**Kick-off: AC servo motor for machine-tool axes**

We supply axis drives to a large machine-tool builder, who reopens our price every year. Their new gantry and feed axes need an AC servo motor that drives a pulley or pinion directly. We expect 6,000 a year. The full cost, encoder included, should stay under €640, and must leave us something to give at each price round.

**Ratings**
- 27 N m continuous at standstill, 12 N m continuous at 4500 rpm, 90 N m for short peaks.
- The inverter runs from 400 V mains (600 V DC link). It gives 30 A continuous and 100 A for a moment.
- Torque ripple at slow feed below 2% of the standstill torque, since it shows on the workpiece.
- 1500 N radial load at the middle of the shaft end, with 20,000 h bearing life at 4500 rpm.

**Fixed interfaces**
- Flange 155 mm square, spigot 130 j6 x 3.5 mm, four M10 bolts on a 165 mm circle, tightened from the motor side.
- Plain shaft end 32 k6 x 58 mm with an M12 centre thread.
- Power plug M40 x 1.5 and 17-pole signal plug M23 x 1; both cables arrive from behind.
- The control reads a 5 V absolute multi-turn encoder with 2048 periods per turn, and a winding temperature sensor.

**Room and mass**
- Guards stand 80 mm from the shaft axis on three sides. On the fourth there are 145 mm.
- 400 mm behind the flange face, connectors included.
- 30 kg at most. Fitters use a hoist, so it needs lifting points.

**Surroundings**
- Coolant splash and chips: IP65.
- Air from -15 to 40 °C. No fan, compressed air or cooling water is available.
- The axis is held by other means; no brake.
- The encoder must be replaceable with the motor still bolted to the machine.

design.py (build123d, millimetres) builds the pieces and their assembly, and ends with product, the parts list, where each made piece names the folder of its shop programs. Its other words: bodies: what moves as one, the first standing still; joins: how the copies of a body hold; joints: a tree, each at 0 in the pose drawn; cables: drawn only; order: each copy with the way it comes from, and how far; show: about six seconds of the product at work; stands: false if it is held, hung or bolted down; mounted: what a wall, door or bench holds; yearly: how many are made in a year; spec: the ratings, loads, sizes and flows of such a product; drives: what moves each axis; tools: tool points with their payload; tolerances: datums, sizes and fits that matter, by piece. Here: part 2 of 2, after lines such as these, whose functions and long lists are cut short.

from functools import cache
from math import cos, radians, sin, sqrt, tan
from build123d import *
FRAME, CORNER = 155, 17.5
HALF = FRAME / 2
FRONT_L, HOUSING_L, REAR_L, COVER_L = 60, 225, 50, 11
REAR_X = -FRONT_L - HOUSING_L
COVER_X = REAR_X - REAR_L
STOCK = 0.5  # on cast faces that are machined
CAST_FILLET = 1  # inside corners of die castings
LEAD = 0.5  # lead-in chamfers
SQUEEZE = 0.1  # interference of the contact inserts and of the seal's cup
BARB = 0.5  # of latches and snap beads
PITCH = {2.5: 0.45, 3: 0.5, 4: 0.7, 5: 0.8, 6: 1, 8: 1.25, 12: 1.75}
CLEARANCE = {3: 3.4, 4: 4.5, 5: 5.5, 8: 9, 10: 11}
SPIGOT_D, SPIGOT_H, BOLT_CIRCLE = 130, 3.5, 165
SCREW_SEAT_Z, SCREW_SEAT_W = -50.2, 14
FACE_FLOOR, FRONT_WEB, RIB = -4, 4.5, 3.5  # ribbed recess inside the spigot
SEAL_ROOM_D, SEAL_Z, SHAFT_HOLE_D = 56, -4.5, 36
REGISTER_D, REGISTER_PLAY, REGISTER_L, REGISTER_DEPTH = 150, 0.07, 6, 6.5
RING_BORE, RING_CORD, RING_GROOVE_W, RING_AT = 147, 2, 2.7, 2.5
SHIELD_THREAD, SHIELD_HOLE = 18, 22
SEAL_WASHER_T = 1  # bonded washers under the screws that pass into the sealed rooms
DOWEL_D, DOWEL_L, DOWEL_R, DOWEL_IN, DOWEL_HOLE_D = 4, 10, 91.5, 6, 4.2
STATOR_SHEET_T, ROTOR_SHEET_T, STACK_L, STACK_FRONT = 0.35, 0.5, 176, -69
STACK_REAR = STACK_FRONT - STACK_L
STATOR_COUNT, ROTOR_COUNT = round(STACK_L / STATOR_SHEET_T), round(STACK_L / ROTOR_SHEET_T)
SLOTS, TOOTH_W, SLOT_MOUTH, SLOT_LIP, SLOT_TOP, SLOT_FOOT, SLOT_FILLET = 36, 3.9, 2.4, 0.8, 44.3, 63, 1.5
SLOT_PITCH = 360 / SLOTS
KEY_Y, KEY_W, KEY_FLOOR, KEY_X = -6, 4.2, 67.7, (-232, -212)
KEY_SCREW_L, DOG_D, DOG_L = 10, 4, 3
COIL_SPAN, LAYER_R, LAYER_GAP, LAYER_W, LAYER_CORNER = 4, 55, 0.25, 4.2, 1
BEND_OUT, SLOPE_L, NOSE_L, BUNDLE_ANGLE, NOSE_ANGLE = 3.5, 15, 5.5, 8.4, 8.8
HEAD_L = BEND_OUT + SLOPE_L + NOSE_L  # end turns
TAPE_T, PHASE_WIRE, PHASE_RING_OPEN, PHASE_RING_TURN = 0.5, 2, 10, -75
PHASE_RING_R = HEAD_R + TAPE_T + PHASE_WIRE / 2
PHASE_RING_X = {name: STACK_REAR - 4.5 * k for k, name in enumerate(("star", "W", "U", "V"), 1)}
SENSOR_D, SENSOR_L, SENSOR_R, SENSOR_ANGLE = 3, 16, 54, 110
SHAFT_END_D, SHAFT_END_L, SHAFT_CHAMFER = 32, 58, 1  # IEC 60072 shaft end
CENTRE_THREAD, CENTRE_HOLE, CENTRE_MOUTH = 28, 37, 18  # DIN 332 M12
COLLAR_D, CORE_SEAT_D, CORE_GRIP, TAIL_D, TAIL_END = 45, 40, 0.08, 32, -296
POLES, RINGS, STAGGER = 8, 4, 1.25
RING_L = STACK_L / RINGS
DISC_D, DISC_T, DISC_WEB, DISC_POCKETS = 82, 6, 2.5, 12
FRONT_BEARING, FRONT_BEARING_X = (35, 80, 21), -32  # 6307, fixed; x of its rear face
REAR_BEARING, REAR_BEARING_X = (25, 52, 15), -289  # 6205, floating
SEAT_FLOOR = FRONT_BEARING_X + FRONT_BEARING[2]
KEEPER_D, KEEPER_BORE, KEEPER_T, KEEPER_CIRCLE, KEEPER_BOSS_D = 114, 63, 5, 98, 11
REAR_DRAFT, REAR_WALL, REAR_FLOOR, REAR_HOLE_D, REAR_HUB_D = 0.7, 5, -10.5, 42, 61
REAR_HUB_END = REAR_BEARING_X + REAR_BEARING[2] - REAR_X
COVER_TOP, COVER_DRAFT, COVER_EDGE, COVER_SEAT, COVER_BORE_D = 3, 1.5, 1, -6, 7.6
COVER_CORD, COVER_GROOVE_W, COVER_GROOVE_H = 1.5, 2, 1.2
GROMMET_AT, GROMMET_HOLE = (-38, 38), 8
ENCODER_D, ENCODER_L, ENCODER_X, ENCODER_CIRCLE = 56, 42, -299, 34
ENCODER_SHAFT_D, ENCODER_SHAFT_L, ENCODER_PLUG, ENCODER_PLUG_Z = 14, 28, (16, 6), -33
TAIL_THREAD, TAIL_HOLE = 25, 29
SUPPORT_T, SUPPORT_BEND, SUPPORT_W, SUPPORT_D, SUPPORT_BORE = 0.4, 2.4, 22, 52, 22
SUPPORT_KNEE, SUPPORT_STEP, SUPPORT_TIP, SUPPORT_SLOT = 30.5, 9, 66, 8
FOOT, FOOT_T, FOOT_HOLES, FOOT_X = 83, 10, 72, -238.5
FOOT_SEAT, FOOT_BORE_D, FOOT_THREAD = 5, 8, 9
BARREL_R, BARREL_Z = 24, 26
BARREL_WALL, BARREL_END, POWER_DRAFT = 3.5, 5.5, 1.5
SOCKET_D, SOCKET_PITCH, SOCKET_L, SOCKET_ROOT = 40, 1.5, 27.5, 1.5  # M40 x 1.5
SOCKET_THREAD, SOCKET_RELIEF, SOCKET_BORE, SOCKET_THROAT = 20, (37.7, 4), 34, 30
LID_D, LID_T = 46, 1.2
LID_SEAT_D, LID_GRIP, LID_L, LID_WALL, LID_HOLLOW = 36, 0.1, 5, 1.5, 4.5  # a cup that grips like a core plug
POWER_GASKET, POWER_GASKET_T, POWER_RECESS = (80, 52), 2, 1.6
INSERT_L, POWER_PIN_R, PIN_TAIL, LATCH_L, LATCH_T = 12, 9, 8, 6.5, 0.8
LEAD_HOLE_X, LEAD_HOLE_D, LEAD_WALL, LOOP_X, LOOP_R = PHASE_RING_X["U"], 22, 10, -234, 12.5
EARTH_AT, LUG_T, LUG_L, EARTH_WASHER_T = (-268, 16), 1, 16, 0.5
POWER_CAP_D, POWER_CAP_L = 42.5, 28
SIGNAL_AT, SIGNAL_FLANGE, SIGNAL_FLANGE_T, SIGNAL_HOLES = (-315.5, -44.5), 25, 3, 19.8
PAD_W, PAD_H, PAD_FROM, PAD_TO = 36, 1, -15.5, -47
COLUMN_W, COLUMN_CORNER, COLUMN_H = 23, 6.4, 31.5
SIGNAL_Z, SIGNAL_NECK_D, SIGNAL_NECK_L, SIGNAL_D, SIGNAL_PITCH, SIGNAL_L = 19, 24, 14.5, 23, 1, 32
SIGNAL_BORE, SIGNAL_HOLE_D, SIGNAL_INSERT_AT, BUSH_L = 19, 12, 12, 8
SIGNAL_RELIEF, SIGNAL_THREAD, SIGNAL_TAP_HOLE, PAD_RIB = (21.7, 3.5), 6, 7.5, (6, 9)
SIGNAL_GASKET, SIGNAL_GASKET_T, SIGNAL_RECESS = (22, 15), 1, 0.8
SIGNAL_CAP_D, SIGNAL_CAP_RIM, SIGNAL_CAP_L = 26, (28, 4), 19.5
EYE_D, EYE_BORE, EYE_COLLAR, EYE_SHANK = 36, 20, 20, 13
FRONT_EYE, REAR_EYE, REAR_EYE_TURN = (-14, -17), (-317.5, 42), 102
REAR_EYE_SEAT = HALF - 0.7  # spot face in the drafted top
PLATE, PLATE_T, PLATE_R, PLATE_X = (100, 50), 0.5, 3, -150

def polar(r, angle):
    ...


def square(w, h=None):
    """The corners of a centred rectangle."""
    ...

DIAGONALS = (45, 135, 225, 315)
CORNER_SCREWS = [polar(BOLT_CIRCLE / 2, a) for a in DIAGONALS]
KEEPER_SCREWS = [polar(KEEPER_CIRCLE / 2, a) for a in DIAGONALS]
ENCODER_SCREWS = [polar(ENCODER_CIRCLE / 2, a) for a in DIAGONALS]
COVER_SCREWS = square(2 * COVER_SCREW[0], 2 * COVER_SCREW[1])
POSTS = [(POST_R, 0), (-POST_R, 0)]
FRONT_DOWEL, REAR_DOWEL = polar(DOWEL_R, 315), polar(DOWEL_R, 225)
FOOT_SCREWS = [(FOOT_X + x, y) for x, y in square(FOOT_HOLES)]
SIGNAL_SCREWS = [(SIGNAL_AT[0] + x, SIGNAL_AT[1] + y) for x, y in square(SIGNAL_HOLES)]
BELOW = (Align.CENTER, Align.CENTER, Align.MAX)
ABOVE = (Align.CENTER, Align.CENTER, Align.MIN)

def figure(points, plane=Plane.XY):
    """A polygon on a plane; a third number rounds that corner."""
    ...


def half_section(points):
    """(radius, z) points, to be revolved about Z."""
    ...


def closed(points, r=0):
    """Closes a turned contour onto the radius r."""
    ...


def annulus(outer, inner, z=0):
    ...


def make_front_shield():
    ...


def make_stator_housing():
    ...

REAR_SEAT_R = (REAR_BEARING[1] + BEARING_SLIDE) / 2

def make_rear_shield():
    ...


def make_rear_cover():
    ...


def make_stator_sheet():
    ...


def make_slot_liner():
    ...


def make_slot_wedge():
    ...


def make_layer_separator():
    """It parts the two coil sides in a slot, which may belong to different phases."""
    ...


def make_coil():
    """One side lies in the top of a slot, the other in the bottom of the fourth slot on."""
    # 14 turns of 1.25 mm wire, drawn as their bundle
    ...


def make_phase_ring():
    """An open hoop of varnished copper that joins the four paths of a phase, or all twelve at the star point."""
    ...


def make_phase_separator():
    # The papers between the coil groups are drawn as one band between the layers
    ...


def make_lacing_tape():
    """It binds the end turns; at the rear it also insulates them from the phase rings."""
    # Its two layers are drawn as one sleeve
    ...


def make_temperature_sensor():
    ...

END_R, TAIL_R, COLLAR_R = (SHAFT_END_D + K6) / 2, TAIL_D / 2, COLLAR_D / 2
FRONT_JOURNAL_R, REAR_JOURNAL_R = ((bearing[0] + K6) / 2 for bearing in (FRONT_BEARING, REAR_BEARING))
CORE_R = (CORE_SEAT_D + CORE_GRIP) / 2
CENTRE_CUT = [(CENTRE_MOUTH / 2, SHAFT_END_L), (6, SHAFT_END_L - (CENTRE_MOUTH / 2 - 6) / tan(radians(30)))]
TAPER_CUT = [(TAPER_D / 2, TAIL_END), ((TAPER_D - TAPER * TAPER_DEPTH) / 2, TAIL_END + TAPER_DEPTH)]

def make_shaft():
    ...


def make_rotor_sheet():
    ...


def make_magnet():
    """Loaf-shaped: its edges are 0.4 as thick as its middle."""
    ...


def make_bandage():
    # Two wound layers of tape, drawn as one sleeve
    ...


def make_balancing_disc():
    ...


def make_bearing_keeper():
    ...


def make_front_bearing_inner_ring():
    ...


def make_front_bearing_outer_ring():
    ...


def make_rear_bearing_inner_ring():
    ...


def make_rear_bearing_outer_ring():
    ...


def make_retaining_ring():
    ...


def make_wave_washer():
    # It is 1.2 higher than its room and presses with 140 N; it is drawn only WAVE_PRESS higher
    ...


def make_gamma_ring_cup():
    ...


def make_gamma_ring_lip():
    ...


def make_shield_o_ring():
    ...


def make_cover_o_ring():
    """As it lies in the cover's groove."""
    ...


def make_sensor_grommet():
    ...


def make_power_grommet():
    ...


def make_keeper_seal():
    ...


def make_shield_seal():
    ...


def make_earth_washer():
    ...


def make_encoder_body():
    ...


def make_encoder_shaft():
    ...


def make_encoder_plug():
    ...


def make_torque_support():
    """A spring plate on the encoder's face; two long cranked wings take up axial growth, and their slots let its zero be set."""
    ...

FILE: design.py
# ================================================================ power connector (origin under the middle of its foot; the socket points to -X)
def arch(r, z, plane):
    """A D-shaped section about the barrel's axis, down to the height z with draft."""
    touch = (r * cos(radians(POWER_DRAFT)), BARREL_Z + r * sin(radians(POWER_DRAFT)))
    foot = touch[0] + (touch[1] - z) * tan(radians(POWER_DRAFT))
    with BuildSketch(plane) as sketch:
        with BuildLine():
            Polyline(touch, (foot, z), (-foot, z), (-touch[0], touch[1]))
            ThreePointArc((-touch[0], touch[1]), (0, BARREL_Z + r), touch)
        make_face()
    return sketch.sketch


BARREL_AXIS = Location((0, 0, BARREL_Z), (0, 90, 0))  # its Z runs along the barrel, forward
MOUTH = -FOOT / 2 - SOCKET_L
ROOM_L = FOOT - 2 * BARREL_END


def power_body_skin():
    foot = FOOT / 2 - FOOT_T * tan(radians(POWER_DRAFT))
    with BuildPart() as skin:
        extrude(figure([(-FOOT / 2, 0), (FOOT / 2, 0), (foot, FOOT_T, 0.8), (-foot, FOOT_T, 0.8)], Plane.YZ), FOOT / 2, both=True)
        extrude(arch(BARREL_R, 1, Plane.YZ), FOOT / 2, both=True)
        fillet([e for e in skin.edges().filter_by(Axis.X) if abs(e.center().Z - FOOT_T) < 0.01 and abs(e.center().Y) < BARREL_R + 1], 1.5)
    return skin.part


def power_body_room():
    """What the core forms from below: the lead room, the gasket's recess and the hollows under the wings."""
    lean = 2 * (BARREL_Z + BARREL_R) * tan(radians(POWER_DRAFT))
    with BuildPart() as room:
        extrude(arch(BARREL_R - BARREL_WALL, 0, Plane.YZ), ROOM_L / 2, both=True)
        ends = [(-ROOM_L / 2, 0), (ROOM_L / 2, 0), ((ROOM_L - lean) / 2, BARREL_Z + BARREL_R), ((lean - ROOM_L) / 2, BARREL_Z + BARREL_R)]
        extrude(figure(ends, Plane.XZ), BARREL_R, both=True, mode=Mode.INTERSECT)
        with BuildSketch():
            RectangleRounded(POWER_GASKET[0] + 0.6, POWER_GASKET[1] + 0.6, 3.3)
        extrude(amount=POWER_RECESS)
        with BuildSketch():
            with GridLocations(0, 66.5, 1, 2):
                RectangleRounded(58, 10, 2)
        extrude(amount=FOOT_T - BARREL_WALL, taper=4)
        fillet(room.edges().filter_by_position(Axis.Z, FOOT_T - BARREL_WALL - 0.1, FOOT_T - BARREL_WALL + 0.1), CAST_FILLET)
    return room.part


@cache
def power_body_casting():
    """Die casting with a slide at each end."""
    socket, bore, throat, lid = SOCKET_D / 2 + STOCK, SOCKET_BORE / 2 - STOCK, SOCKET_THROAT / 2 - STOCK, LID_SEAT_D / 2 - STOCK
    with BuildPart() as tube:
        revolve(half_section(closed([(socket - 0.1, MOUTH), (socket + 0.4, -FOOT / 2)])), Axis.Z)
    with BuildPart() as bores:
        revolve(half_section(closed([(bore + 0.2, MOUTH), (bore - 0.5, -FOOT / 2 - STOCK), (throat + 0.2, -FOOT / 2 - STOCK), (throat - 0.3, 2 - ROOM_L / 2)])), Axis.Z)
        revolve(half_section(closed([(lid - 0.3, ROOM_L / 2 - 2), (lid + 0.2, FOOT / 2)])), Axis.Z)
    with BuildPart() as casting:
        add([power_body_skin(), BARREL_AXIS * tube.part])
        add([power_body_room(), BARREL_AXIS * bores.part], mode=Mode.SUBTRACT)
        with Locations(*[(*p, FOOT_SEAT) for p in square(FOOT_HOLES)]):
            Cone(FOOT_BORE_D / 2 - 0.15, FOOT_BORE_D / 2 + 0.2, FOOT_T - FOOT_SEAT, align=ABOVE, mode=Mode.SUBTRACT)
    return casting.part


SOCKET_CUT = [(SOCKET_D / 2 - 1, MOUTH), (SOCKET_D / 2, MOUTH + 1), (SOCKET_D / 2, -FOOT / 2 - SOCKET_ROOT)]
SOCKET_BORE_CUT = [(SOCKET_BORE / 2 + LEAD, MOUTH), (SOCKET_BORE / 2, MOUTH + LEAD), (SOCKET_BORE / 2, -FOOT / 2), (SOCKET_THROAT / 2, -FOOT / 2),
                   (SOCKET_THROAT / 2, 2 - ROOM_L / 2)]
LID_SEAT_CUT = [(LID_SEAT_D / 2 + LEAD, FOOT / 2), (LID_SEAT_D / 2, FOOT / 2 - LEAD), (LID_SEAT_D / 2, ROOM_L / 2 - 2)]


def make_power_connector_body():
    with BuildPart() as turned:
        revolve(half_section(closed(SOCKET_CUT, BARREL_R)), Axis.Z)
        extrude(annulus(2 * BARREL_R, SOCKET_RELIEF[0], MOUTH + SOCKET_THREAD), SOCKET_RELIEF[1])
        for cut in (SOCKET_BORE_CUT, LID_SEAT_CUT):
            revolve(half_section(closed(cut)), Axis.Z)
    with BuildPart() as body:
        add(power_body_casting())
        add(BARREL_AXIS * turned.part, mode=Mode.SUBTRACT)
        with Locations(*square(FOOT_HOLES)):
            Hole(CLEARANCE[4] / 2)
    return body.part


LID_R = (LID_SEAT_D + LID_GRIP) / 2
LID_CUT = [(LID_R - LEAD, -LID_L), (LID_R, 2 * LEAD - LID_L), (LID_R, 0), (LID_D / 2, 0), (LID_D / 2, LID_T)]
LID_HOLLOW_CUT = [(LID_SEAT_D / 2 - LID_WALL, -LID_L), (LID_SEAT_D / 2 - LID_WALL, LID_HOLLOW - LID_L)]


def make_power_connector_lid():
    with BuildPart() as lid:
        revolve(half_section(closed(LID_CUT)), Axis.Z)
        revolve(half_section(closed(LID_HOLLOW_CUT)), Axis.Z, mode=Mode.SUBTRACT)
    return lid.part


POWER_GASKET_HOLE = (ROOM_L, 2 * (BARREL_R - BARREL_WALL) + 2)


def make_power_gasket():
    with BuildPart() as gasket:
        with BuildSketch():
            RectangleRounded(*POWER_GASKET, 3)
            RectangleRounded(*POWER_GASKET_HOLE, 1, mode=Mode.SUBTRACT)
        extrude(amount=POWER_GASKET_T)
    return gasket.part


POWER_PINS = {"W": (POWER_PIN_R, 0), "PE": (0, POWER_PIN_R), "U": (-POWER_PIN_R, 0), "V": (0, -POWER_PIN_R)}
BRAKE_PINS = [polar(POWER_PIN_R + 2, a) for a in (45, 135)]
SIGNAL_PINS = [polar(6.4, 90 + 360 * k / 11) for k in range(11)] + [polar(3.2, 90 + 72 * k) for k in range(5)] + [(0, 0)]


def contact_insert(d, length, holes):
    """An insulator from z = 0 rearward, with a coding notch for the plug's key."""
    with BuildPart() as insert:
        Cylinder((d + SQUEEZE) / 2, length, align=BELOW)
        chamfer(insert.edges().filter_by(GeomType.CIRCLE), LEAD)
        for places, size in holes:
            with Locations(*places):
                Hole(size / 2)
        with Locations((0, d / 2, -length)):
            Box(d / 10, d / 8, length, mode=Mode.SUBTRACT)
    return insert.part


def contact_pin(d, body, length, tip, tail):
    """A pin that stands out of an insert by tip, with its crimp barrel on the other side."""
    # As sold it is plated, and its barrel is hollow
    with BuildPart() as pin:
        revolve(half_section(closed([(body / 2, tail), (body / 2, -length), (d / 2, -length), (d / 2, -length - tip, 0.4 * d)])), Axis.Z)
    return pin.part


def make_power_insert():
    """Two latches hook behind the barrel's end wall, against the pull of the plug; they are freed through the foot."""
    outer = SOCKET_THROAT / 2 - 0.1
    inner = outer - LATCH_T
    latch = [(inner, -1), (outer, -1), (outer, LATCH_L), (SOCKET_THROAT / 2 + BARB, LATCH_L), (outer - 0.3, LATCH_L + 2.5), (inner, LATCH_L + 2.5)]
    with BuildPart() as insert:
        add(contact_insert(SOCKET_BORE, INSERT_L, [(POWER_PINS.values(), 5.5), (BRAKE_PINS, 3)]))
        for angle in (0, 180):
            revolve(figure(latch, Plane.XZ.rotated((0, 0, angle - 10))), Axis.Z, 20)
    return insert.part


def make_power_pin():
    return contact_pin(3.6, 5.5, INSERT_L, 13, PIN_TAIL)


def make_brake_pin():
    return contact_pin(2, 3, INSERT_L, 11, PIN_TAIL / 2)


def dust_cap(bore, outside, length, rim, bead):
    """A push-on cap from its mouth at z = 0 rearward, with a rim round its closed end; its bead drops in behind the socket's thread."""
    with BuildPart() as cap:
        revolve(half_section([(bore / 2 + LEAD, 0), (outside / 2, 0), (outside / 2, rim[1] - length), (rim[0] / 2, rim[1] - length), (rim[0] / 2, -length, 0.6),
                              (0, -length), (0, 1.2 - length), (bore / 2, 1.2 - length), (bore / 2, -bead - 1), (bore / 2 - BARB, -bead), (bore / 2, 1 - bead),
                              (bore / 2, -LEAD)]), Axis.Z)
    return cap.part


def make_power_dust_cap():
    return dust_cap(SOCKET_D, POWER_CAP_D, POWER_CAP_L, (POWER_CAP_D + 0.6, 1.2), SOCKET_L - SOCKET_ROOT - SOCKET_THREAD - 1.2)


def make_earth_lug():
    with BuildPart() as lug:
        with BuildSketch():
            Circle(4)
            Rectangle(LUG_L / 2 + 1, 4, align=(Align.MIN, Align.CENTER))
            Circle(4.3 / 2, mode=Mode.SUBTRACT)
        extrude(amount=LUG_T)
        with BuildSketch(Plane.YZ.offset(LUG_L / 2)):
            with Locations((0, 2.75)):
                Circle(2.75)
        extrude(amount=LUG_L / 2)
    return lug.part


# ================================================================ signal connector (origin under the middle of its flange; the socket points to -X)
def make_signal_flange():
    with BuildPart() as flange:
        with BuildSketch():
            RectangleRounded(SIGNAL_FLANGE, SIGNAL_FLANGE, 2)
        extrude(amount=SIGNAL_FLANGE_T)
        Cylinder(SIGNAL_BORE / 2, SIGNAL_FLANGE_T + 5, align=ABOVE)
        Cylinder(SIGNAL_GASKET[0] / 2 + 0.4, SIGNAL_RECESS, align=ABOVE, mode=Mode.SUBTRACT)
        Hole(SIGNAL_HOLE_D / 2)
        with Locations(*square(SIGNAL_HOLES)):
            Hole(2.7 / 2)
    return flange.part


def make_signal_elbow():
    """It swivels on the flange; turned by 45 degrees, it frees the flange's screws."""
    socket = Plane((0, 0, SIGNAL_Z), x_dir=(0, 1, 0), z_dir=(-1, 0, 0))
    with BuildPart() as elbow:
        with BuildSketch(Plane.XY.offset(SIGNAL_FLANGE_T)) as column:
            Rectangle(COLUMN_W, COLUMN_W)
            chamfer(column.vertices(), COLUMN_CORNER)
        extrude(amount=COLUMN_H - SIGNAL_FLANGE_T)
        chamfer(elbow.faces().sort_by(Axis.Z)[-1].edges(), 0.4)
        relief_end = SIGNAL_NECK_L + SIGNAL_RELIEF[1]
        for d, start, end in ((SIGNAL_NECK_D, COLUMN_W / 2 - 5, SIGNAL_NECK_L), (SIGNAL_RELIEF[0], SIGNAL_NECK_L, relief_end), (SIGNAL_D, relief_end, SIGNAL_L)):
            with BuildSketch(socket.offset(start)):
                Circle(d / 2)
            extrude(amount=end - start)
        Cylinder(SIGNAL_BORE / 2, COLUMN_H - 3, align=ABOVE, mode=Mode.SUBTRACT)
        for d, start in ((SIGNAL_BORE - 2, 0), (SIGNAL_BORE, SIGNAL_INSERT_AT)):
            with BuildSketch(socket.offset(start)):
                Circle(d / 2)
            extrude(amount=SIGNAL_L, mode=Mode.SUBTRACT)
    return elbow.part


def make_signal_insert():
    return contact_insert(SIGNAL_BORE, INSERT_L, [(SIGNAL_PINS, 1.8)])


def make_signal_pin():
    return contact_pin(1, 1.8, INSERT_L, 6, PIN_TAIL / 2)


def make_signal_gasket():
    with BuildPart() as gasket:
        extrude(annulus(*SIGNAL_GASKET), SIGNAL_GASKET_T)
    return gasket.part


def make_lead_bush():
    """It lines the hole under the signal connector, whose flange traps its rim."""
    r, rim, top = SIGNAL_HOLE_D / 2 - 0.1, SIGNAL_GASKET[1] / 2 - 0.3, SIGNAL_RECESS - 0.2
    with BuildPart() as bush:
        revolve(half_section([(r - 1, -BUSH_L), (r - LEAD, -BUSH_L), (r, 1 - BUSH_L), (r, 0), (rim, 0), (rim, top), (r - 1, top, 0.5)]), Axis.Z)
    return bush.part


def make_signal_dust_cap():
    return dust_cap(SIGNAL_D, SIGNAL_CAP_D, SIGNAL_CAP_L, SIGNAL_CAP_RIM, SIGNAL_RELIEF[1] - 1.2)


# ================================================================ eyes, plate and fasteners
def make_lifting_eye():
    with BuildPart() as eye:
        revolve(half_section(closed([(3.3, -EYE_SHANK), (4, 0.7 - EYE_SHANK), (4, 0), (EYE_COLLAR / 2, 0), (EYE_COLLAR / 2, 2.5, 1.5), (5.5, 7, 2), (2, 7.5)])), Axis.Z)
        with Locations((0, 0, EYE_D / 2 + 0.1)):
            Torus((EYE_D + EYE_BORE) / 4, (EYE_D - EYE_BORE) / 4, rotation=(90, 0, 0))
    return eye.part


def make_rating_plate():
    with BuildPart() as plate:
        with BuildSketch():
            RectangleRounded(*PLATE, PLATE_R)
        extrude(amount=PLATE_T)
    return plate.part


def cap_screw(d, length, head_d, head_h, key):
    with BuildPart() as screw:
        edge = d / 10
        revolve(half_section(closed([(d / 2 - edge, -length), (d / 2, edge - length), (d / 2, 0), (head_d / 2, 0), (head_d / 2, head_h - edge), (head_d / 2 - edge, head_h)])), Axis.Z)
        with BuildSketch(Plane.XY.offset(head_h)):
            RegularPolygon(key / 2, 6, major_radius=False)
        extrude(amount=-0.55 * head_h, mode=Mode.SUBTRACT)
    return screw.part


SHIELD_SCREW_L = 25


def make_shield_screw():
    return cap_screw(8, SHIELD_SCREW_L, 13, 5, 5)


def make_keeper_screw():
    return cap_screw(5, 35, 8.5, 5, 4)


def make_encoder_screw():
    return cap_screw(5, 50, 8.5, 5, 4)


def make_cover_screw():
    return cap_screw(4, 12, 7, 4, 3)


def make_foot_screw():
    return cap_screw(4, 12, 7, 4, 3)


def make_earth_screw():
    return cap_screw(4, 8, 7, 4, 3)


def make_support_screw():
    return cap_screw(3, 6, 5.5, 3, 2.5)


def make_signal_screw():
    return cap_screw(2.5, 8, 4.5, 2.5, 2)


def make_key_screw():
    dog = DOG_L - KEY_SCREW_L
    with BuildPart() as screw:
        revolve(half_section(closed([(DOG_D / 2, -KEY_SCREW_L), (DOG_D / 2, dog), (2.4, dog), (3, dog + 0.6), (3, -0.6), (2.4, 0)])), Axis.Z)
        with BuildSketch():
            RegularPolygon(3 / 2, 6, major_radius=False)
        extrude(amount=-3.5, mode=Mode.SUBTRACT)
    return screw.part


def make_dowel():
    with BuildPart() as dowel:
        Cylinder(DOWEL_D / 2, DOWEL_L, align=ABOVE)
        chamfer(dowel.edges().filter_by(GeomType.CIRCLE), 0.4)
    return dowel.part


# ================================================================ assembly
def on_axis(x, at=(0, 0), turn=0, rearward=False):
    """The place at x along the shaft and at (y, z) from it."""
    place = Location(Plane((x, at[0], HALF + at[1]), x_dir=(0, 1, 0), z_dir=(1, 0, 0))) * Rot(0, 0, turn)
    return place * Rot(180, 0, 0) if rearward else place


def ring_turn(ring):
    """Each ring of magnets, with its sheets, is turned on against cogging."""
    return (ring - (RINGS - 1) / 2) * STAGGER


POWER_AXIS, SIGNAL_AXIS = (0, HALF + BARREL_Z), (SIGNAL_AT[1], HALF + PAD_H + SIGNAL_Z)
POWER_INSERT_X, SIGNAL_INSERT_X = FOOT_X - FOOT / 2, SIGNAL_AT[0] - SIGNAL_INSERT_AT
SENSOR_X = STACK_REAR - HEAD_L - SENSOR_D / 2
PAD_Z = FRAME + PAD_H

if __name__ == "__main__":
    stator_sheet, rotor_sheet, liner, wedge, coil = make_stator_sheet(), make_rotor_sheet(), make_slot_liner(), make_slot_wedge(), make_coil()
    magnet, disc, phase_ring, separator = make_magnet(), make_balancing_disc(), make_phase_ring(), make_phase_separator()
    o_ring, dowel, eye, layer_separator = make_shield_o_ring(), make_dowel(), make_lifting_eye(), make_layer_separator()
    power_pin, brake_pin, signal_pin = make_power_pin(), make_brake_pin(), make_signal_pin()
    shield_screw, keeper_screw, cover_screw = make_shield_screw(), make_keeper_screw(), make_cover_screw()
    foot_screw, support_screw, signal_screw = make_foot_screw(), make_support_screw(), make_signal_screw()
    lacing, key_screw, keeper_seal, shield_seal = make_lacing_tape(), make_key_screw(), make_keeper_seal(), make_shield_seal()
    assembly = Compound(children=[
        on_axis(REAR_X) * make_stator_housing(),  # Stator housing-1
        on_axis(0) * make_front_shield(),  # Front shield-1
        on_axis(REAR_X) * make_rear_shield(),  # Rear shield-1
        on_axis(COVER_X) * make_rear_cover(),  # Rear cover-1
        *[on_axis(STACK_REAR + k * STATOR_SHEET_T) * stator_sheet for k in range(STATOR_COUNT)],  # Stator sheet
        *[on_axis(STACK_REAR, turn=k * SLOT_PITCH) * liner for k in range(SLOTS)],  # Slot liner
        *[on_axis(STACK_REAR, turn=k * SLOT_PITCH) * coil for k in range(SLOTS)],  # Coil
        *[on_axis(STACK_REAR, turn=k * SLOT_PITCH) * wedge for k in range(SLOTS)],  # Slot wedge
        *[on_axis(STACK_REAR, turn=k * SLOT_PITCH) * layer_separator for k in range(SLOTS)],  # Layer separator
        *[on_axis(x) * separator for x in (STACK_REAR - BEND_OUT - SLOPE_L + 0.5, STACK_FRONT + BEND_OUT + 0.5)],  # Phase separator
        *[on_axis(x, turn=PHASE_RING_TURN) * phase_ring for x in PHASE_RING_X.values()],  # Phase ring
        *[on_axis(x) * lacing for x in (STACK_FRONT + BEND_OUT, STACK_REAR - BEND_OUT - SLOPE_L)],  # Lacing tape
        *[Location((x, KEY_Y, HALF + KEY_FLOOR + KEY_SCREW_L)) * key_screw for x in KEY_X],  # Key screw
        on_axis(SENSOR_X, polar(SENSOR_R, SENSOR_ANGLE), SENSOR_ANGLE) * make_temperature_sensor(),  # Temperature sensor-1
        on_axis(0) * make_shaft(),  # Shaft-1
        on_axis(STACK_FRONT) * disc,  # Balancing disc-1
        on_axis(STACK_REAR, rearward=True) * disc,  # Balancing disc-2
        *[on_axis(STACK_FRONT - (k + 1) * ROTOR_SHEET_T, turn=ring_turn(k * RINGS // ROTOR_COUNT)) * rotor_sheet for k in range(ROTOR_COUNT)],  # Rotor sheet
        *[on_axis(STACK_FRONT - (i + 1) * RING_L, turn=ring_turn(i) + k * 360 / POLES) * magnet for i in range(RINGS) for k in range(POLES)],  # Magnet
        on_axis(STACK_REAR) * make_bandage(),  # Bandage-1
        on_axis(FRONT_BEARING_X) * make_front_bearing_inner_ring(),  # Front bearing inner ring-1
        on_axis(FRONT_BEARING_X) * make_front_bearing_outer_ring(),  # Front bearing outer ring-1
        on_axis(REAR_BEARING_X) * make_rear_bearing_inner_ring(),  # Rear bearing inner ring-1
        on_axis(REAR_BEARING_X) * make_rear_bearing_outer_ring(),  # Rear bearing outer ring-1
        on_axis(FRONT_BEARING_X - KEEPER_T) * make_bearing_keeper(),  # Bearing keeper-1
        *[on_axis(FACE_FLOOR, p) * keeper_seal for p in KEEPER_SCREWS],  # Keeper seal
        *[on_axis(FACE_FLOOR + SEAL_WASHER_T, p) * keeper_screw for p in KEEPER_SCREWS],  # Keeper screw
        on_axis(SEAT_FLOOR) * make_retaining_ring(),  # Retaining ring-1
        on_axis(REAR_X - REGISTER_DEPTH) * make_wave_washer(),  # Wave washer-1
        on_axis(SEAL_Z) * make_gamma_ring_cup(),  # Gamma ring cup-1
        on_axis(SEAL_Z) * make_gamma_ring_lip(),  # Gamma ring lip-1
        *[on_axis(x) * o_ring for x in (RING_AT - FRONT_L, REAR_X - RING_AT)],  # Shield O-ring
        on_axis(COVER_X - COVER_GROOVE_H + COVER_CORD / 2) * make_cover_o_ring(),  # Cover O-ring-1
        on_axis(-FRONT_L - DOWEL_IN, FRONT_DOWEL) * dowel,  # Dowel-1
        on_axis(REAR_X + DOWEL_IN, REAR_DOWEL, rearward=True) * dowel,  # Dowel-2
        *[on_axis(SCREW_SEAT_Z, p) * shield_screw for p in CORNER_SCREWS],  # Shield screw
        *[on_axis(REAR_X + REAR_FLOOR - SEAL_WASHER_T, p, rearward=True) * shield_screw for p in CORNER_SCREWS],  # Shield screw
        *[on_axis(REAR_X + REAR_FLOOR, p, rearward=True) * shield_seal for p in CORNER_SCREWS],  # Shield seal
        *[on_axis(COVER_X + COVER_SEAT, p, rearward=True) * cover_screw for p in COVER_SCREWS],  # Cover screw
        on_axis(REAR_X + REAR_FLOOR, GROMMET_AT) * make_sensor_grommet(),  # Sensor grommet-1
        Location((LEAD_HOLE_X, 0, FRAME - LEAD_WALL)) * make_power_grommet(),  # Power grommet-1
        on_axis(ENCODER_X) * make_encoder_body(),  # Encoder body-1
        on_axis(ENCODER_X) * make_encoder_shaft(),  # Encoder shaft-1
        on_axis(ENCODER_X + ENCODER_PLUG_Z, (0, ENCODER_D / 2 - 6)) * make_encoder_plug(),  # Encoder plug-1
        on_axis(TAIL_END - ENCODER_SHAFT_L, rearward=True) * make_encoder_screw(),  # Encoder screw-1
        on_axis(ENCODER_X) * make_torque_support(),  # Torque support-1
        *[on_axis(ENCODER_X + SUPPORT_T, p) * support_screw for p in ENCODER_SCREWS],  # Support screw
        *[on_axis(ENCODER_X - SUPPORT_STEP, p, rearward=True) * support_screw for p in POSTS],  # Support screw
        Location((FOOT_X, 0, FRAME)) * make_power_gasket(),  # Power gasket-1
        Location((FOOT_X, 0, FRAME)) * make_power_connector_body(),  # Power connector body-1
        on_axis(FOOT_X + FOOT / 2, POWER_AXIS) * make_power_connector_lid(),  # Power connector lid-1
        *[Location((*p, FRAME + FOOT_SEAT)) * foot_screw for p in FOOT_SCREWS],  # Foot screw
        on_axis(POWER_INSERT_X, POWER_AXIS) * make_power_insert(),  # Power insert-1
        *[on_axis(POWER_INSERT_X, POWER_AXIS) * Location(p) * power_pin for p in POWER_PINS.values()],  # Power pin
        *[on_axis(POWER_INSERT_X, POWER_AXIS) * Location(p) * brake_pin for p in BRAKE_PINS],  # Brake pin
        on_axis(POWER_INSERT_X - SOCKET_ROOT, POWER_AXIS) * make_power_dust_cap(),  # Power dust cap-1
        Location((*EARTH_AT, FRAME)) * make_earth_lug(),  # Earth lug-1
        Location((*EARTH_AT, FRAME + LUG_T)) * make_earth_washer(),  # Earth washer-1
        Location((*EARTH_AT, FRAME + LUG_T + EARTH_WASHER_T)) * make_earth_screw(),  # Earth screw-1
        Location((*SIGNAL_AT, PAD_Z)) * make_lead_bush(),  # Lead bush-1
        Location((*SIGNAL_AT, PAD_Z)) * make_signal_gasket(),  # Signal gasket-1
        Location((*SIGNAL_AT, PAD_Z)) * make_signal_flange(),  # Signal flange-1
        Location((*SIGNAL_AT, PAD_Z)) * make_signal_elbow(),  # Signal elbow-1
        *[Location((*p, PAD_Z + SIGNAL_FLANGE_T)) * signal_screw for p in SIGNAL_SCREWS],  # Signal screw
        on_axis(SIGNAL_INSERT_X, SIGNAL_AXIS) * make_signal_insert(),  # Signal insert-1
        *[on_axis(SIGNAL_INSERT_X, SIGNAL_AXIS) * Location(p) * signal_pin for p in SIGNAL_PINS],  # Signal pin
        on_axis(SIGNAL_AT[0] - SIGNAL_NECK_L, SIGNAL_AXIS) * make_signal_dust_cap(),  # Signal dust cap-1
        Location((*FRONT_EYE, FRAME)) * eye,  # Lifting eye-1
        Location((*REAR_EYE, HALF + REAR_EYE_SEAT), REAR_EYE_TURN) * eye,  # Lifting eye-2
        Location((PLATE_X, HALF, HALF), (-90, 0, 0)) * make_rating_plate(),  # Rating plate-1
    ])

# ================================================================ product
def copies(name, count, first=1):
    return [f"{name}-{k}" for k in range(first, first + count)]


def thread(male, d, start, end, pitch=None):
    return {"male": male, "d": d, "pitch": pitch or PITCH[d], "from": list(start), "to": list(end)}


def made(folder, material, finish, **more):
    return {"folder": folder, "material": material, "finish": finish, **more}


def bought(name, material, finish, **more):
    return {"bought": name, "material": material, "finish": finish, **more}


def put(names, way=None, travel=None):
    names = [names] if isinstance(names, str) else names
    return {"put": names, "from": way, "travel": travel} if way else {"put": names}


def laid(names, how):
    return {"put": [names] if isinstance(names, str) else names, "in_place": how}


def cable(d, finish, *points):
    return {"d": d, "finish": finish, "through": [["frame", list(point), list(way)] for point, way in points]}


def around(x, r, angle):
    y, z = polar(r, angle)
    return (x, y, HALF + z)


def phase_lead(phase, finish):
    """From the crimp barrel of its pin, round a loop in the barrel, down onto its ring. The loop lets the connector be lifted and wired."""
    y, z = POWER_PINS[phase]
    land, r = 0.45 * y, PHASE_RING_R + PHASE_WIRE / 2
    loop = [((LOOP_X, y, FRAME + 3 * LOOP_R), FRONT), ((LOOP_X + LOOP_R, y, FRAME + 2 * LOOP_R), DOWN), ((LOOP_X, y, FRAME + LOOP_R), REAR)]
    return cable(4, finish, ((POWER_INSERT_X + PIN_TAIL, y, HALF + POWER_AXIS[1] + z), FRONT), *loop, ((PHASE_RING_X[phase], land, FRAME), DOWN),
                 ((PHASE_RING_X[phase], land, HALF + sqrt(r ** 2 - land ** 2)), DOWN))


def earth_lead():
    """Its loop passes round those of the phases, so it is the longest lead."""
    lug = (EARTH_AT[1], FRAME + 2.75)
    return cable(4, "#7a9a1e rubber", ((POWER_INSERT_X + PIN_TAIL, 0, HALF + POWER_AXIS[1] + POWER_PIN_R), FRONT), ((LOOP_X + 6, 0, FRAME + 3 * LOOP_R + 5.5), FRONT),
                 ((LOOP_X + 2 * LOOP_R, EARTH_AT[1] / 2, FRAME + 23), DOWN), ((LOOP_X + 6, *lug), REAR), ((EARTH_AT[0] + LUG_L, *lug), REAR))


def coil_lead(coil, ring):
    """The sleeved end of a path, from its coil's nose over the rings in between; it is soldered to its own. Those at the top swerve round the grommet."""
    angle = coil * SLOT_PITCH
    land = {80: 73, 90: 107}.get(angle, angle)
    x, r = STACK_REAR - HEAD_L, PHASE_RING_R + PHASE_WIRE / 2 + 0.9
    start, over = Vector(around(x, LAYER_R + 2, angle)), Vector(around(x, r + 0.5, land))
    crest = ((start + over) / 2 - Vector(6, 0, 0), (over - start).normalized())
    return cable(1.8, "#e6dfc3 plastic", (start, REAR), crest, (over, FRONT), (around(PHASE_RING_X[ring], r, land), FRONT))


def coil_link(a, b):
    """The wire runs on from one coil of a path to the next, behind their noses; where it passes other phases it is sleeved and slants inward."""
    d, finish, rise, first, last = (1.25, "copper", 4.5, 50.5, 50.5) if b - a == 1 else (1.8, "#e6dfc3 plastic", 8, 54, 50.5)
    x, a, b = STACK_REAR - HEAD_L, a * SLOT_PITCH, b * SLOT_PITCH
    crest = (around(x - rise, (first + last) / 2, (a + b) / 2), (0, *polar(1, (a + b) / 2 + 90)))
    return cable(d, finish, (around(x, first, a), REAR), crest, (around(x, last, b), FRONT))


def sensor_lead(side, pin, finish):
    start = Vector(around(SENSOR_X, SENSOR_R, SENSOR_ANGLE)) + Vector(0.7 * side, *polar(SENSOR_L / 2, SENSOR_ANGLE + 90))
    hole = (GROMMET_AT[0] + 1.2 * side, HALF + GROMMET_AT[1])
    y, z = SIGNAL_AXIS[0] + SIGNAL_PINS[pin][0], HALF + SIGNAL_AXIS[1] + SIGNAL_PINS[pin][1]
    return cable(1.2, finish, (start, (0, *polar(1, SENSOR_ANGLE + 90))), ((REAR_X - 3, *hole), REAR), ((REAR_X + REAR_FLOOR - 4, *hole), REAR),
                 ((SIGNAL_AT[0] + 1, SIGNAL_AT[1] + 3.3 * side, FRAME - 8), UP), ((SIGNAL_AT[0] + 1, SIGNAL_AT[1] + 3.3 * side, PAD_Z + 6), UP),
                 ((SIGNAL_INSERT_X + PIN_TAIL / 2, y, z), REAR))


FRONT, REAR, UP, DOWN = [1, 0, 0], [-1, 0, 0], [0, 0, 1], [0, 0, -1]
PAINT = "#25252a paint"
STATOR_SHEETS, ROTOR_SHEETS = copies("Stator sheet", STATOR_COUNT), copies("Rotor sheet", ROTOR_COUNT)
LINERS, WEDGES, COILS = copies("Slot liner", SLOTS), copies("Slot wedge", SLOTS), copies("Coil", SLOTS)
LAYER_SEPARATORS = copies("Layer separator", SLOTS)
MAGNETS = copies("Magnet", RINGS * POLES)
PINS = copies("Power pin", len(POWER_PINS)) + copies("Brake pin", len(BRAKE_PINS))
# Each phase has four like paths of three coils: two side by side, and a reversed one under the next pole.
# Their 42 turns give about 1.2 N m an ampere, and 355 V between lines at 4500 rpm.
PATHS = {phase: [[(9 * k + first + step) % SLOTS for step in (0, 1, 5)] for k in range(4)] for phase, first in (("U", 0), ("V", 3), ("W", 6))}
PHASE_RINGS = copies("Phase ring", len(PHASE_RING_X))
ENCODER = "absolute multi-turn encoder, 2048 periods, EnDat, 5 V 0.2 A, cone shaft 9.25"
FIXED_BEARING, FLOATING_BEARING = "ball bearing 6307-2RZ/C3, 35 x 80 x 21", "ball bearing 6205-2RZ/C3, 25 x 52 x 15"
GAMMA = "gamma ring shaft seal RB 35 x 52 x 4.5"

product = {
    "name": "AC servo motor",
    "yearly": 6000,
    "pieces": {
        "Stator housing": made("stator_housing", "aluminium 6063-T6", PAINT, threads=[
            *[thread(False, 8, (*p, z), (*p, z + way * SHIELD_THREAD)) for p in CORNER_SCREWS for z, way in ((0, 1), (HOUSING_L, -1))],
            *[thread(False, d, (y, HALF, x - REAR_X), (y, HALF - length, x - REAR_X))
              for d, length, places in ((4, FOOT_THREAD, [*FOOT_SCREWS, EARTH_AT]), (6, 7.5, [(x, KEY_Y) for x in KEY_X])) for x, y in places]]),
        "Front shield": made("front_shield", "aluminium A380", PAINT),
        "Rear shield": made("rear_shield", "aluminium A380", PAINT),
        "Rear cover": made("rear_cover", "aluminium A380", PAINT),
        "Stator sheet": made("stator_sheet", "electrical steel M270-35A", "steel"),
        "Slot liner": made("slot_liner", "PET", "#e6dfc3 plastic"),
        "Slot wedge": made("slot_wedge", "PET", "#d8cc9e plastic"),
        "Layer separator": made("layer_separator", "PET", "#d8cc9e plastic"),
        "Coil": bought("enamelled copper winding wire 1.25 mm, class 200, 14 turns to a coil", "copper", "copper", grams=75),
        "Phase separator": bought("aramid insulating paper 0.2 mm", "card", "#e6dfc3 plastic", grams=1, flexible=True),
        "Phase ring": made("phase_ring", "copper", "copper"),

        "Lacing tape": bought("woven glass lacing tape 12 x 0.25", "fabric", "#e6dfc3 plastic", grams=4),
        "Key screw": bought("ISO 4028 set screw with dog point M6x10, 45H", "alloy steel 42CrMo4", "blackened steel",
                            threads=[thread(True, 6, (0, 0, 0), (0, 0, DOG_L - KEY_SCREW_L))]),
        "Temperature sensor": bought("KTY84-130 temperature sensor, sleeved", "silicone", "white plastic", grams=1),
        "Shaft": made("shaft", "steel C45", "steel", threads=[thread(False, 12, (0, 0, CENTRE_CUT[-1][1]), (0, 0, SHAFT_END_L - CENTRE_THREAD)),
                                                              thread(False, 5, (0, 0, TAPER_CUT[-1][1]), (0, 0, TAIL_END + TAIL_THREAD))]),
        "Balancing disc": made("balancing_disc", "aluminium A380", "aluminium"),
        "Rotor sheet": made("rotor_sheet", "electrical steel M400-50A", "steel"),
        "Magnet": bought("NdFeB magnet N38UH, loaf 28 x 4 x 43.8, nickel plated", "neodymium", "nickel", grams=30),
        "Bandage": bought("glass-fibre banding tape 20 x 0.2, resin impregnated", "fabric", "#c9c7a8 plastic", grams=35),
        "Front bearing inner ring": bought(FIXED_BEARING, "bearing steel 100Cr6", "steel", grams=125),
        "Front bearing outer ring": bought(FIXED_BEARING, "bearing steel 100Cr6", "steel", grams=335),
        "Rear bearing inner ring": bought(FLOATING_BEARING, "bearing steel 100Cr6", "steel", grams=38),
        "Rear bearing outer ring": bought(FLOATING_BEARING, "bearing steel 100Cr6", "steel", grams=90),
        "Bearing keeper": made("bearing_keeper", "structural steel S355", "zinc steel"),
        "Keeper screw": {"bought": "ISO4762 M5x35"},
        "Keeper seal": bought("bonded sealing washer M5, 5.7 x 10 x 1, FKM lip", "steel DC01", "zinc steel"),
        "Retaining ring": bought("DIN 471 retaining ring (circlip) 35 x 1.5", "spring steel", "blackened steel", flexible=True),
        "Wave washer": bought("wave spring washer 51.4 x 44 x 0.6 for bearing 6205, four waves, 140 N", "spring steel", "blackened steel", flexible=True),
        "Gamma ring cup": bought(GAMMA, "steel DC01", "zinc steel"),
        "Gamma ring lip": bought(GAMMA, "rubber FKM", "black rubber"),
        "Shield O-ring": {"bought": "ORING 147x2", "material": "rubber FKM"},
        "Cover O-ring": bought("O-ring, bore 183, cord 1.5", "rubber FKM", "black rubber"),
        "Dowel": {"bought": "ISO2338 4x10"},
        "Shield screw": bought("DIN 7984 low head cap screw M8x25, 8.8", "bolt steel 23MnB4", "blackened steel",
                               threads=[thread(True, 8, (0, 0, 0), (0, 0, -SHIELD_SCREW_L))]),
        "Shield seal": bought("bonded sealing washer M8, 8.7 x 13 x 1, FKM lip", "steel DC01", "zinc steel"),
        "Cover screw": {"bought": "ISO4762 M4x12", "finish": "blackened steel"},
        "Sensor grommet": bought("cable grommet 8 x 5 for a 4 mm wall", "silicone", "black rubber"),
        "Power grommet": bought("cable grommet 22 x 18 for a 10 mm wall", "silicone", "black rubber"),
        "Encoder body": bought(ENCODER, "aluminium 6061-T6", "aluminium", grams=220, threads=[thread(False, 3, (*p, 0), (*p, -8)) for p in ENCODER_SCREWS]),
        "Encoder shaft": bought(ENCODER, "stainless steel 303", "steel", grams=30),
        "Encoder plug": bought("12-pin keyed plug of the encoder cable", "PBT-GF30", "white plastic", grams=2),
        "Encoder screw": {"bought": "ISO4762 M5x50"},
        "Torque support": made("torque_support", "stainless spring steel 301", "stainless steel"),
        "Support screw": {"bought": "ISO4762 M3x6"},
        "Power gasket": made("power_gasket", "rubber FKM", "black rubber"),
        "Power connector body": made("power_connector_body", "aluminium A380", PAINT,
                                     threads=[thread(True, SOCKET_D, (MOUTH, 0, BARREL_Z), (MOUTH + SOCKET_THREAD, 0, BARREL_Z), SOCKET_PITCH)]),
        "Power connector lid": made("power_connector_lid", "aluminium 6061-T6", "aluminium"),
        "Foot screw": {"bought": "ISO4762 M4x12", "finish": "blackened steel"},
        "Power insert": bought("M40 size 1.5 connector insert, 3 + PE + 2, 630 V", "PA6-GF30 V0", "#d9631e plastic"),
        "Power pin": bought("crimp contact pin 3.6 mm, 70 A", "brass C360", "brass"),
        "Brake pin": bought("crimp contact pin 2 mm, 30 A", "brass C360", "brass"),
        "Power dust cap": bought("push-on protective cap for M40", "LDPE", "#25252a plastic"),
        "Earth lug": bought("crimp ring terminal M4, 4 mm2", "copper", "zinc steel"),
        "Earth washer": bought("DIN 6798 serrated lock washer M4, 4.3 x 8 x 0.5", "spring steel", "zinc steel"),
        "Earth screw": {"bought": "ISO4762 M4x8"},
        "Lead bush": bought("insulating cable bush 12 x 10 x 8", "PA6", "white plastic"),
        "Signal gasket": made("signal_gasket", "rubber FKM", "black rubber"),
        "Signal flange": bought("25 mm flange for a swivelling M23 receptacle", "zinc", PAINT),
        "Signal elbow": bought("M23 x 1 angled receptacle shell, swivelling", "zinc", PAINT,
                               threads=[thread(True, SIGNAL_D, (-SIGNAL_L, 0, SIGNAL_Z), (-SIGNAL_NECK_L - SIGNAL_RELIEF[1], 0, SIGNAL_Z), SIGNAL_PITCH)]),
        "Signal screw": {"bought": "ISO4762 M2.5x8", "finish": "blackened steel"},
        "Signal insert": bought("M23 connector insert, 17 poles", "PBT-GF30 V0", "black plastic"),
        "Signal pin": bought("crimp contact pin 1 mm, 7 A", "brass C360", "brass"),
        "Signal dust cap": bought("push-on protective cap for M23", "LDPE", "#d5d8de plastic"),
        "Lifting eye": bought("DIN 580 lifting eye bolt M8", "steel C45", PAINT, threads=[thread(True, 8, (0, 0, 0), (0, 0, -EYE_SHANK))]),
        "Rating plate": made("rating_plate", "aluminium 1050-H14", "aluminium"),
    },
    "bodies": {
        "frame": ["Stator housing-1"],
        "rotor": ["Shaft-1", *copies("Balancing disc", 2), *ROTOR_SHEETS, *MAGNETS, "Bandage-1", "Front bearing inner ring-1", "Rear bearing inner ring-1",
                  "Retaining ring-1", "Gamma ring cup-1", "Gamma ring lip-1", "Encoder shaft-1", "Encoder screw-1"],
    },
    "joins": [
        *[[a, b, "weld"] for a, b in zip(STATOR_SHEETS, STATOR_SHEETS[1:])],  # laser seams in the four grooves
        # Every stator sheet is shrunk in and every rotor sheet is pressed on; one in sixteen is listed
        *[[sheet, "Stator housing-1", "press"] for sheet in STATOR_SHEETS[::16]],
        *[[sheet, "Shaft-1", "press"] for sheet in ROTOR_SHEETS[::16]],
        # Impregnating resin bonds the whole winding to all sheets; each part is listed with one neighbour
        *[[part, STATOR_SHEETS[0], "glue"] for part in LINERS],
        *[[coil, LINERS[(k + COIL_SPAN // 2) % SLOTS], "glue"] for k, coil in enumerate(COILS)],
        *[[wedge, COILS[(k + COIL_SPAN // 2) % SLOTS], "glue"] for k, wedge in enumerate(WEDGES)],
        *[[strip, COILS[k - COIL_SPAN // 2], "glue"] for k, strip in enumerate(LAYER_SEPARATORS)],
        *[[part, "Coil-1", "glue"] for part in copies("Phase separator", 2)],
        *[[ring, "Lacing tape-2", "glue"] for ring in PHASE_RINGS],
        *[[tape, "Coil-1", "tie"] for tape in copies("Lacing tape", 2)],
        ["Temperature sensor-1", COILS[round(SENSOR_ANGLE / SLOT_PITCH)], "glue"],
        *[[part, "Shaft-1", "press"] for part in (*copies("Balancing disc", 2), "Front bearing inner ring-1", "Rear bearing inner ring-1", "Gamma ring cup-1")],
        # Each magnet is glued to all sheets of its ring, and the bandage to all magnets; some of the pairs are listed
        *[[MAGNETS[k * RINGS // ROTOR_COUNT * POLES + k % POLES], sheet, "glue"] for k, sheet in enumerate(ROTOR_SHEETS)],
        *[["Bandage-1", magnet, "glue"] for magnet in MAGNETS[::POLES]],
        ["Retaining ring-1", "Shaft-1", "snap"],
        *[[dowel, "Stator housing-1", "press"] for dowel in copies("Dowel", 2)],
        ["Power connector lid-1", "Power connector body-1", "press"],
        ["Power insert-1", "Power connector body-1", "press"], ["Power insert-1", "Power connector body-1", "snap"],
        ["Power dust cap-1", "Power connector body-1", "snap"],
        ["Signal dust cap-1", "Signal elbow-1", "snap"],
        ["Rating plate-1", "Stator housing-1", "glue"],
        # As sold, plug, pins and signal insert latch by clips that aren't drawn
        ["Encoder plug-1", "Encoder body-1", "press"],
        *[[pin, "Power insert-1", "press"] for pin in PINS],
        *[[pin, "Signal insert-1", "press"] for pin in copies("Signal pin", len(SIGNAL_PINS))],
        ["Signal insert-1", "Signal elbow-1", "press"],
        # Flange and elbow come as one unit, with a sealed swivel that friction holds; the elbow is put on after the screws
        ["Signal elbow-1", "Signal flange-1", "press"],
    ],
    "joints": [{"name": "shaft", "type": "hinge", "on": "frame", "moves": "rotor", "at": [0, 0, HALF], "axis": FRONT}],
    "drives": [{"joint": "shaft", "by": ["Coil-1", "Magnet-1"], "rated": 27, "peak": 90, "speed": 4500 * 6, "brake": False}],
    # The shaft carries no payload but a pulley's or pinion's radial load of 1500 N
    "tools": [{"on": "Shaft-1", "at": [SHAFT_END_L / 2, 0, HALF], "payload_kg": 150}],
    # Power: the outside inverter (600 V DC link; 23 A at stall, 90 A for a moment) feeds pins U, V and W; 4 mm2 leads go to the phase rings,
    #   and the paths of the winding run from there to the star ring. PE goes to the lug on the housing. The two brake pins are not wired.
    # Signal: the inverter's 5 V (0.2 A) and its sine, cosine, clock and data inputs reach the encoder by the 12-core cable;
    #   its temperature input reads the sensor by two leads. Fuses, overtemperature trip, stop and safe torque off are the inverter's.
    #   The twelve cores fan out to their pins inside the elbow; the cable is drawn to the end of its sheath
    "cables": [
        phase_lead("U", "brown rubber"), phase_lead("V", "black rubber"), phase_lead("W", "grey rubber"),
        earth_lead(),
        *[coil_lead(path[end], ring) for phase, paths in PATHS.items() for path in paths for end, ring in ((0, phase), (-1, "star"))],
        *[coil_link(a, a + (b - a) % SLOTS) for paths in PATHS.values() for path in paths for a, b in zip(path, path[1:])],
        cable(4.5, "grey rubber", ((ENCODER_X + ENCODER_PLUG_Z, 0, HALF + ENCODER_D / 2 + 4), UP), ((*SIGNAL_AT, FRAME - 2), UP),
              ((SIGNAL_INSERT_X + PIN_TAIL / 2 + 2, SIGNAL_AT[1], PAD_Z + SIGNAL_Z - 3), [-0.6, 0, 0.8])),
        sensor_lead(-1, 4, "red rubber"), sensor_lead(1, 7, "white rubber"),
    ],
    # Every screw but the earth screw and the eyes is set with thread lock, which isn't listed as a join
    "order": [
        put("Stator housing-1"),
        {"group": "stator", "steps": [
            put(STATOR_SHEETS[0]), *[put(sheet, FRONT, 5) for sheet in STATOR_SHEETS[1:]],
            put(LINERS, FRONT, STACK_L + 10),
            put(LAYER_SEPARATORS, FRONT, STACK_L + 10),  # each goes in on its lower coil side, before the upper one
            *[laid(coil, "wound") for coil in COILS],
            laid(copies("Phase separator", 2), "threaded"),  # they are laid in while the coils go in
            put(WEDGES, FRONT, STACK_L + 40),
            put("Temperature sensor-1", REAR, 10), laid(copies("Lacing tape", 2), "wound"),
            *[put(ring, REAR, 30) for ring in PHASE_RINGS]]},
        put("@stator", FRONT, HOUSING_L),
        put(copies("Key screw", 2), UP, 15),  # they stand loose in their holes to guide the notch in, and are tightened here
        put("Power grommet-1", UP, 15),
        put("Dowel-1", FRONT, 15), put("Dowel-2", REAR, 15),
        put("Shield O-ring-1", FRONT, 40), put("Shield O-ring-2", REAR, 15),
        {"group": "rotor", "steps": [
            put("Shaft-1"), put("Balancing disc-1", REAR, 245),
            *[put(sheet, REAR, STACK_FRONT - TAIL_END + 5 - k * ROTOR_SHEET_T) for k, sheet in enumerate(ROTOR_SHEETS)],
            put("Balancing disc-2", REAR, 60),
            *[put(magnet, [0, *polar(1, ring_turn(k // POLES) + k * 360 / POLES)], 10) for k, magnet in enumerate(MAGNETS)],
            laid("Bandage-1", "wound"),
            put(["Rear bearing inner ring-1", "Rear bearing outer ring-1"], REAR, 30),
            put("Bearing keeper-1", FRONT, 100),
            put(["Front bearing inner ring-1", "Front bearing outer ring-1"], FRONT, 95),
            put("Retaining ring-1", FRONT, 75),
            put("Front shield-1", FRONT, 125),
            put(copies("Keeper seal", 4), FRONT, 12), put(copies("Keeper screw", 4), FRONT, 45)]},
        put("@rotor", FRONT, 270),
        *[{"put": [screw], "path": [[SHIELD_SCREW_L + 1, 0, 0], [0, *polar(30, angle)]]} for screw, angle in zip(copies("Shield screw", 4), DIAGONALS)],
        {"group": "rear end", "steps": [put("Rear shield-1"), put("Wave washer-1", FRONT, 25), put("Sensor grommet-1", REAR, 50)]},
        put("@rear end", REAR, 30),
        put(copies("Shield seal", 4), REAR, 45), put(copies("Shield screw", 4, 5), REAR, 70),
        put("Earth lug-1", UP, 10), put("Earth washer-1", UP, 10), put("Earth screw-1", UP, 15),
        # The pins are crimped on their leads, and clipped in while the connector hangs on them over its seat
        {"group": "power connector", "steps": [
            put("Power connector body-1"), put("Power insert-1", REAR, 42), put(PINS, FRONT, 115), put("Power connector lid-1", FRONT, 10), put("Power gasket-1", DOWN, 5)]},
        put("@power connector", UP, 20), put(copies("Foot screw", 4), UP, 20),
        put("Lead bush-1", UP, 12), put("Signal gasket-1", UP, 5), put("Signal flange-1", UP, 10), put(copies("Signal screw", 4), UP, 15),
        {"group": "signal insert", "steps": [put("Signal insert-1"), put(copies("Signal pin", len(SIGNAL_PINS)), FRONT, 25)]},
        {"group": "signal connector", "steps": [put("Signal elbow-1"), put("@signal insert", REAR, 30)]},
        put("@signal connector", UP, 15),
        {"group": "encoder", "steps": [put(["Encoder body-1", "Encoder shaft-1"]), put("Torque support-1", FRONT, 30), put(copies("Support screw", 4), FRONT, 15),
                                       put("Encoder plug-1", UP, 15)]},
        put("@encoder", REAR, 60), put("Encoder screw-1", REAR, 75), put(copies("Support screw", 2, 5), REAR, 40),
        {"group": "cover", "steps": [put("Rear cover-1"), put("Cover O-ring-1", FRONT, 10)]},
        put("@cover", REAR, 20), put(copies("Cover screw", 4), REAR, 20),
        put(["Gamma ring cup-1", "Gamma ring lip-1"], FRONT, 70),
        put("Power dust cap-1", REAR, 28), put("Signal dust cap-1", REAR, 25),
        put(copies("Lifting eye", 2), UP, 20), put("Rating plate-1", [0, 1, 0], 5),
    ],
    "show": [{"move": {"shaft": 1080}, "seconds": 2}, {"move": {"shaft": 1170}, "seconds": 0.7}, {"move": {"shaft": 1260}, "seconds": 0.7},
             {"move": {"shaft": 0}, "seconds": 2.6}],
    "tolerances": {
        "Shaft": {"general": "ISO 2768-mK", "datums": [[FRONT_JOURNAL_R, 0, SEAT_FLOOR - 5], [COLLAR_R - 2, 0, FRONT_BEARING_X]], "features": [
            {"at": [END_R, 0, SHAFT_END_L / 2], "size": "js6", "position": 0.03, "ra": 0.8},
            {"at": [CORE_R, 0, STACK_FRONT - STACK_L / 2], "size": "js6"}]},
        "Balancing disc": {"features": [{"at": [CORE_SEAT_D / 2, 0, DISC_T / 2], "size": "JS7"}]},
        "Power connector body": {"features": [{"at": [FOOT / 2 - LID_L / 2, LID_SEAT_D / 2, BARREL_Z], "size": "H7"}]},
        "Power connector lid": {"features": [{"at": [LID_R, 0, -LID_L / 2], "size": "h7"}]},
        "Front shield": {"datums": [[HALF - 4, 0, 0], [SPIGOT_D / 2, 0, SPIGOT_H / 2]], "features": [
            {"at": [SPIGOT_D / 2, 0, SPIGOT_H / 2], "size": [-0.011, 0.014]},  # j6
            {"at": [FRONT_BEARING[1] / 2, 0, SEAT_FLOOR - 5], "size": "H6", "position": 0.05},
            {"at": [REGISTER_D / 2, 0, REGISTER_L / 2 - FRONT_L], "size": "H7", "position": 0.05}]},
        "Rear shield": {"datums": [[*polar(DOWEL_R + 4, 45), 0], [REGISTER_D / 2, 0, -REGISTER_L / 2]], "features": [
            {"at": [REGISTER_D / 2, 0, -REGISTER_L / 2], "size": "H7"},
            {"at": [REAR_SEAT_R, 0, REAR_HUB_END / 2], "size": "H6", "position": 0.03}]},
    },
    "stands": False,
    "mounted": ["Front shield-1"],
    "spec": {"grams": 25500, "size": [SHAFT_END_L - COVER_X + COVER_L, FRAME, None], "volts": 400, "watts": 5650, "ip": 65, "rpm": 4500, "celsius": [-15, 40],
             "mates": [["Front shield-1", f"PCD {BOLT_CIRCLE}"], ["Power connector body-1", "M40x1.5"], ["Signal elbow-1", "M23x1"], ["Shaft-1", "M12"]],
             "loads": [{"on": "Shaft-1", "newtons": 1500, "way": DOWN, "at": [SHAFT_END_L / 2, 0, HALF]}, {"joint": "shaft", "newton_metres": 90}]},
}
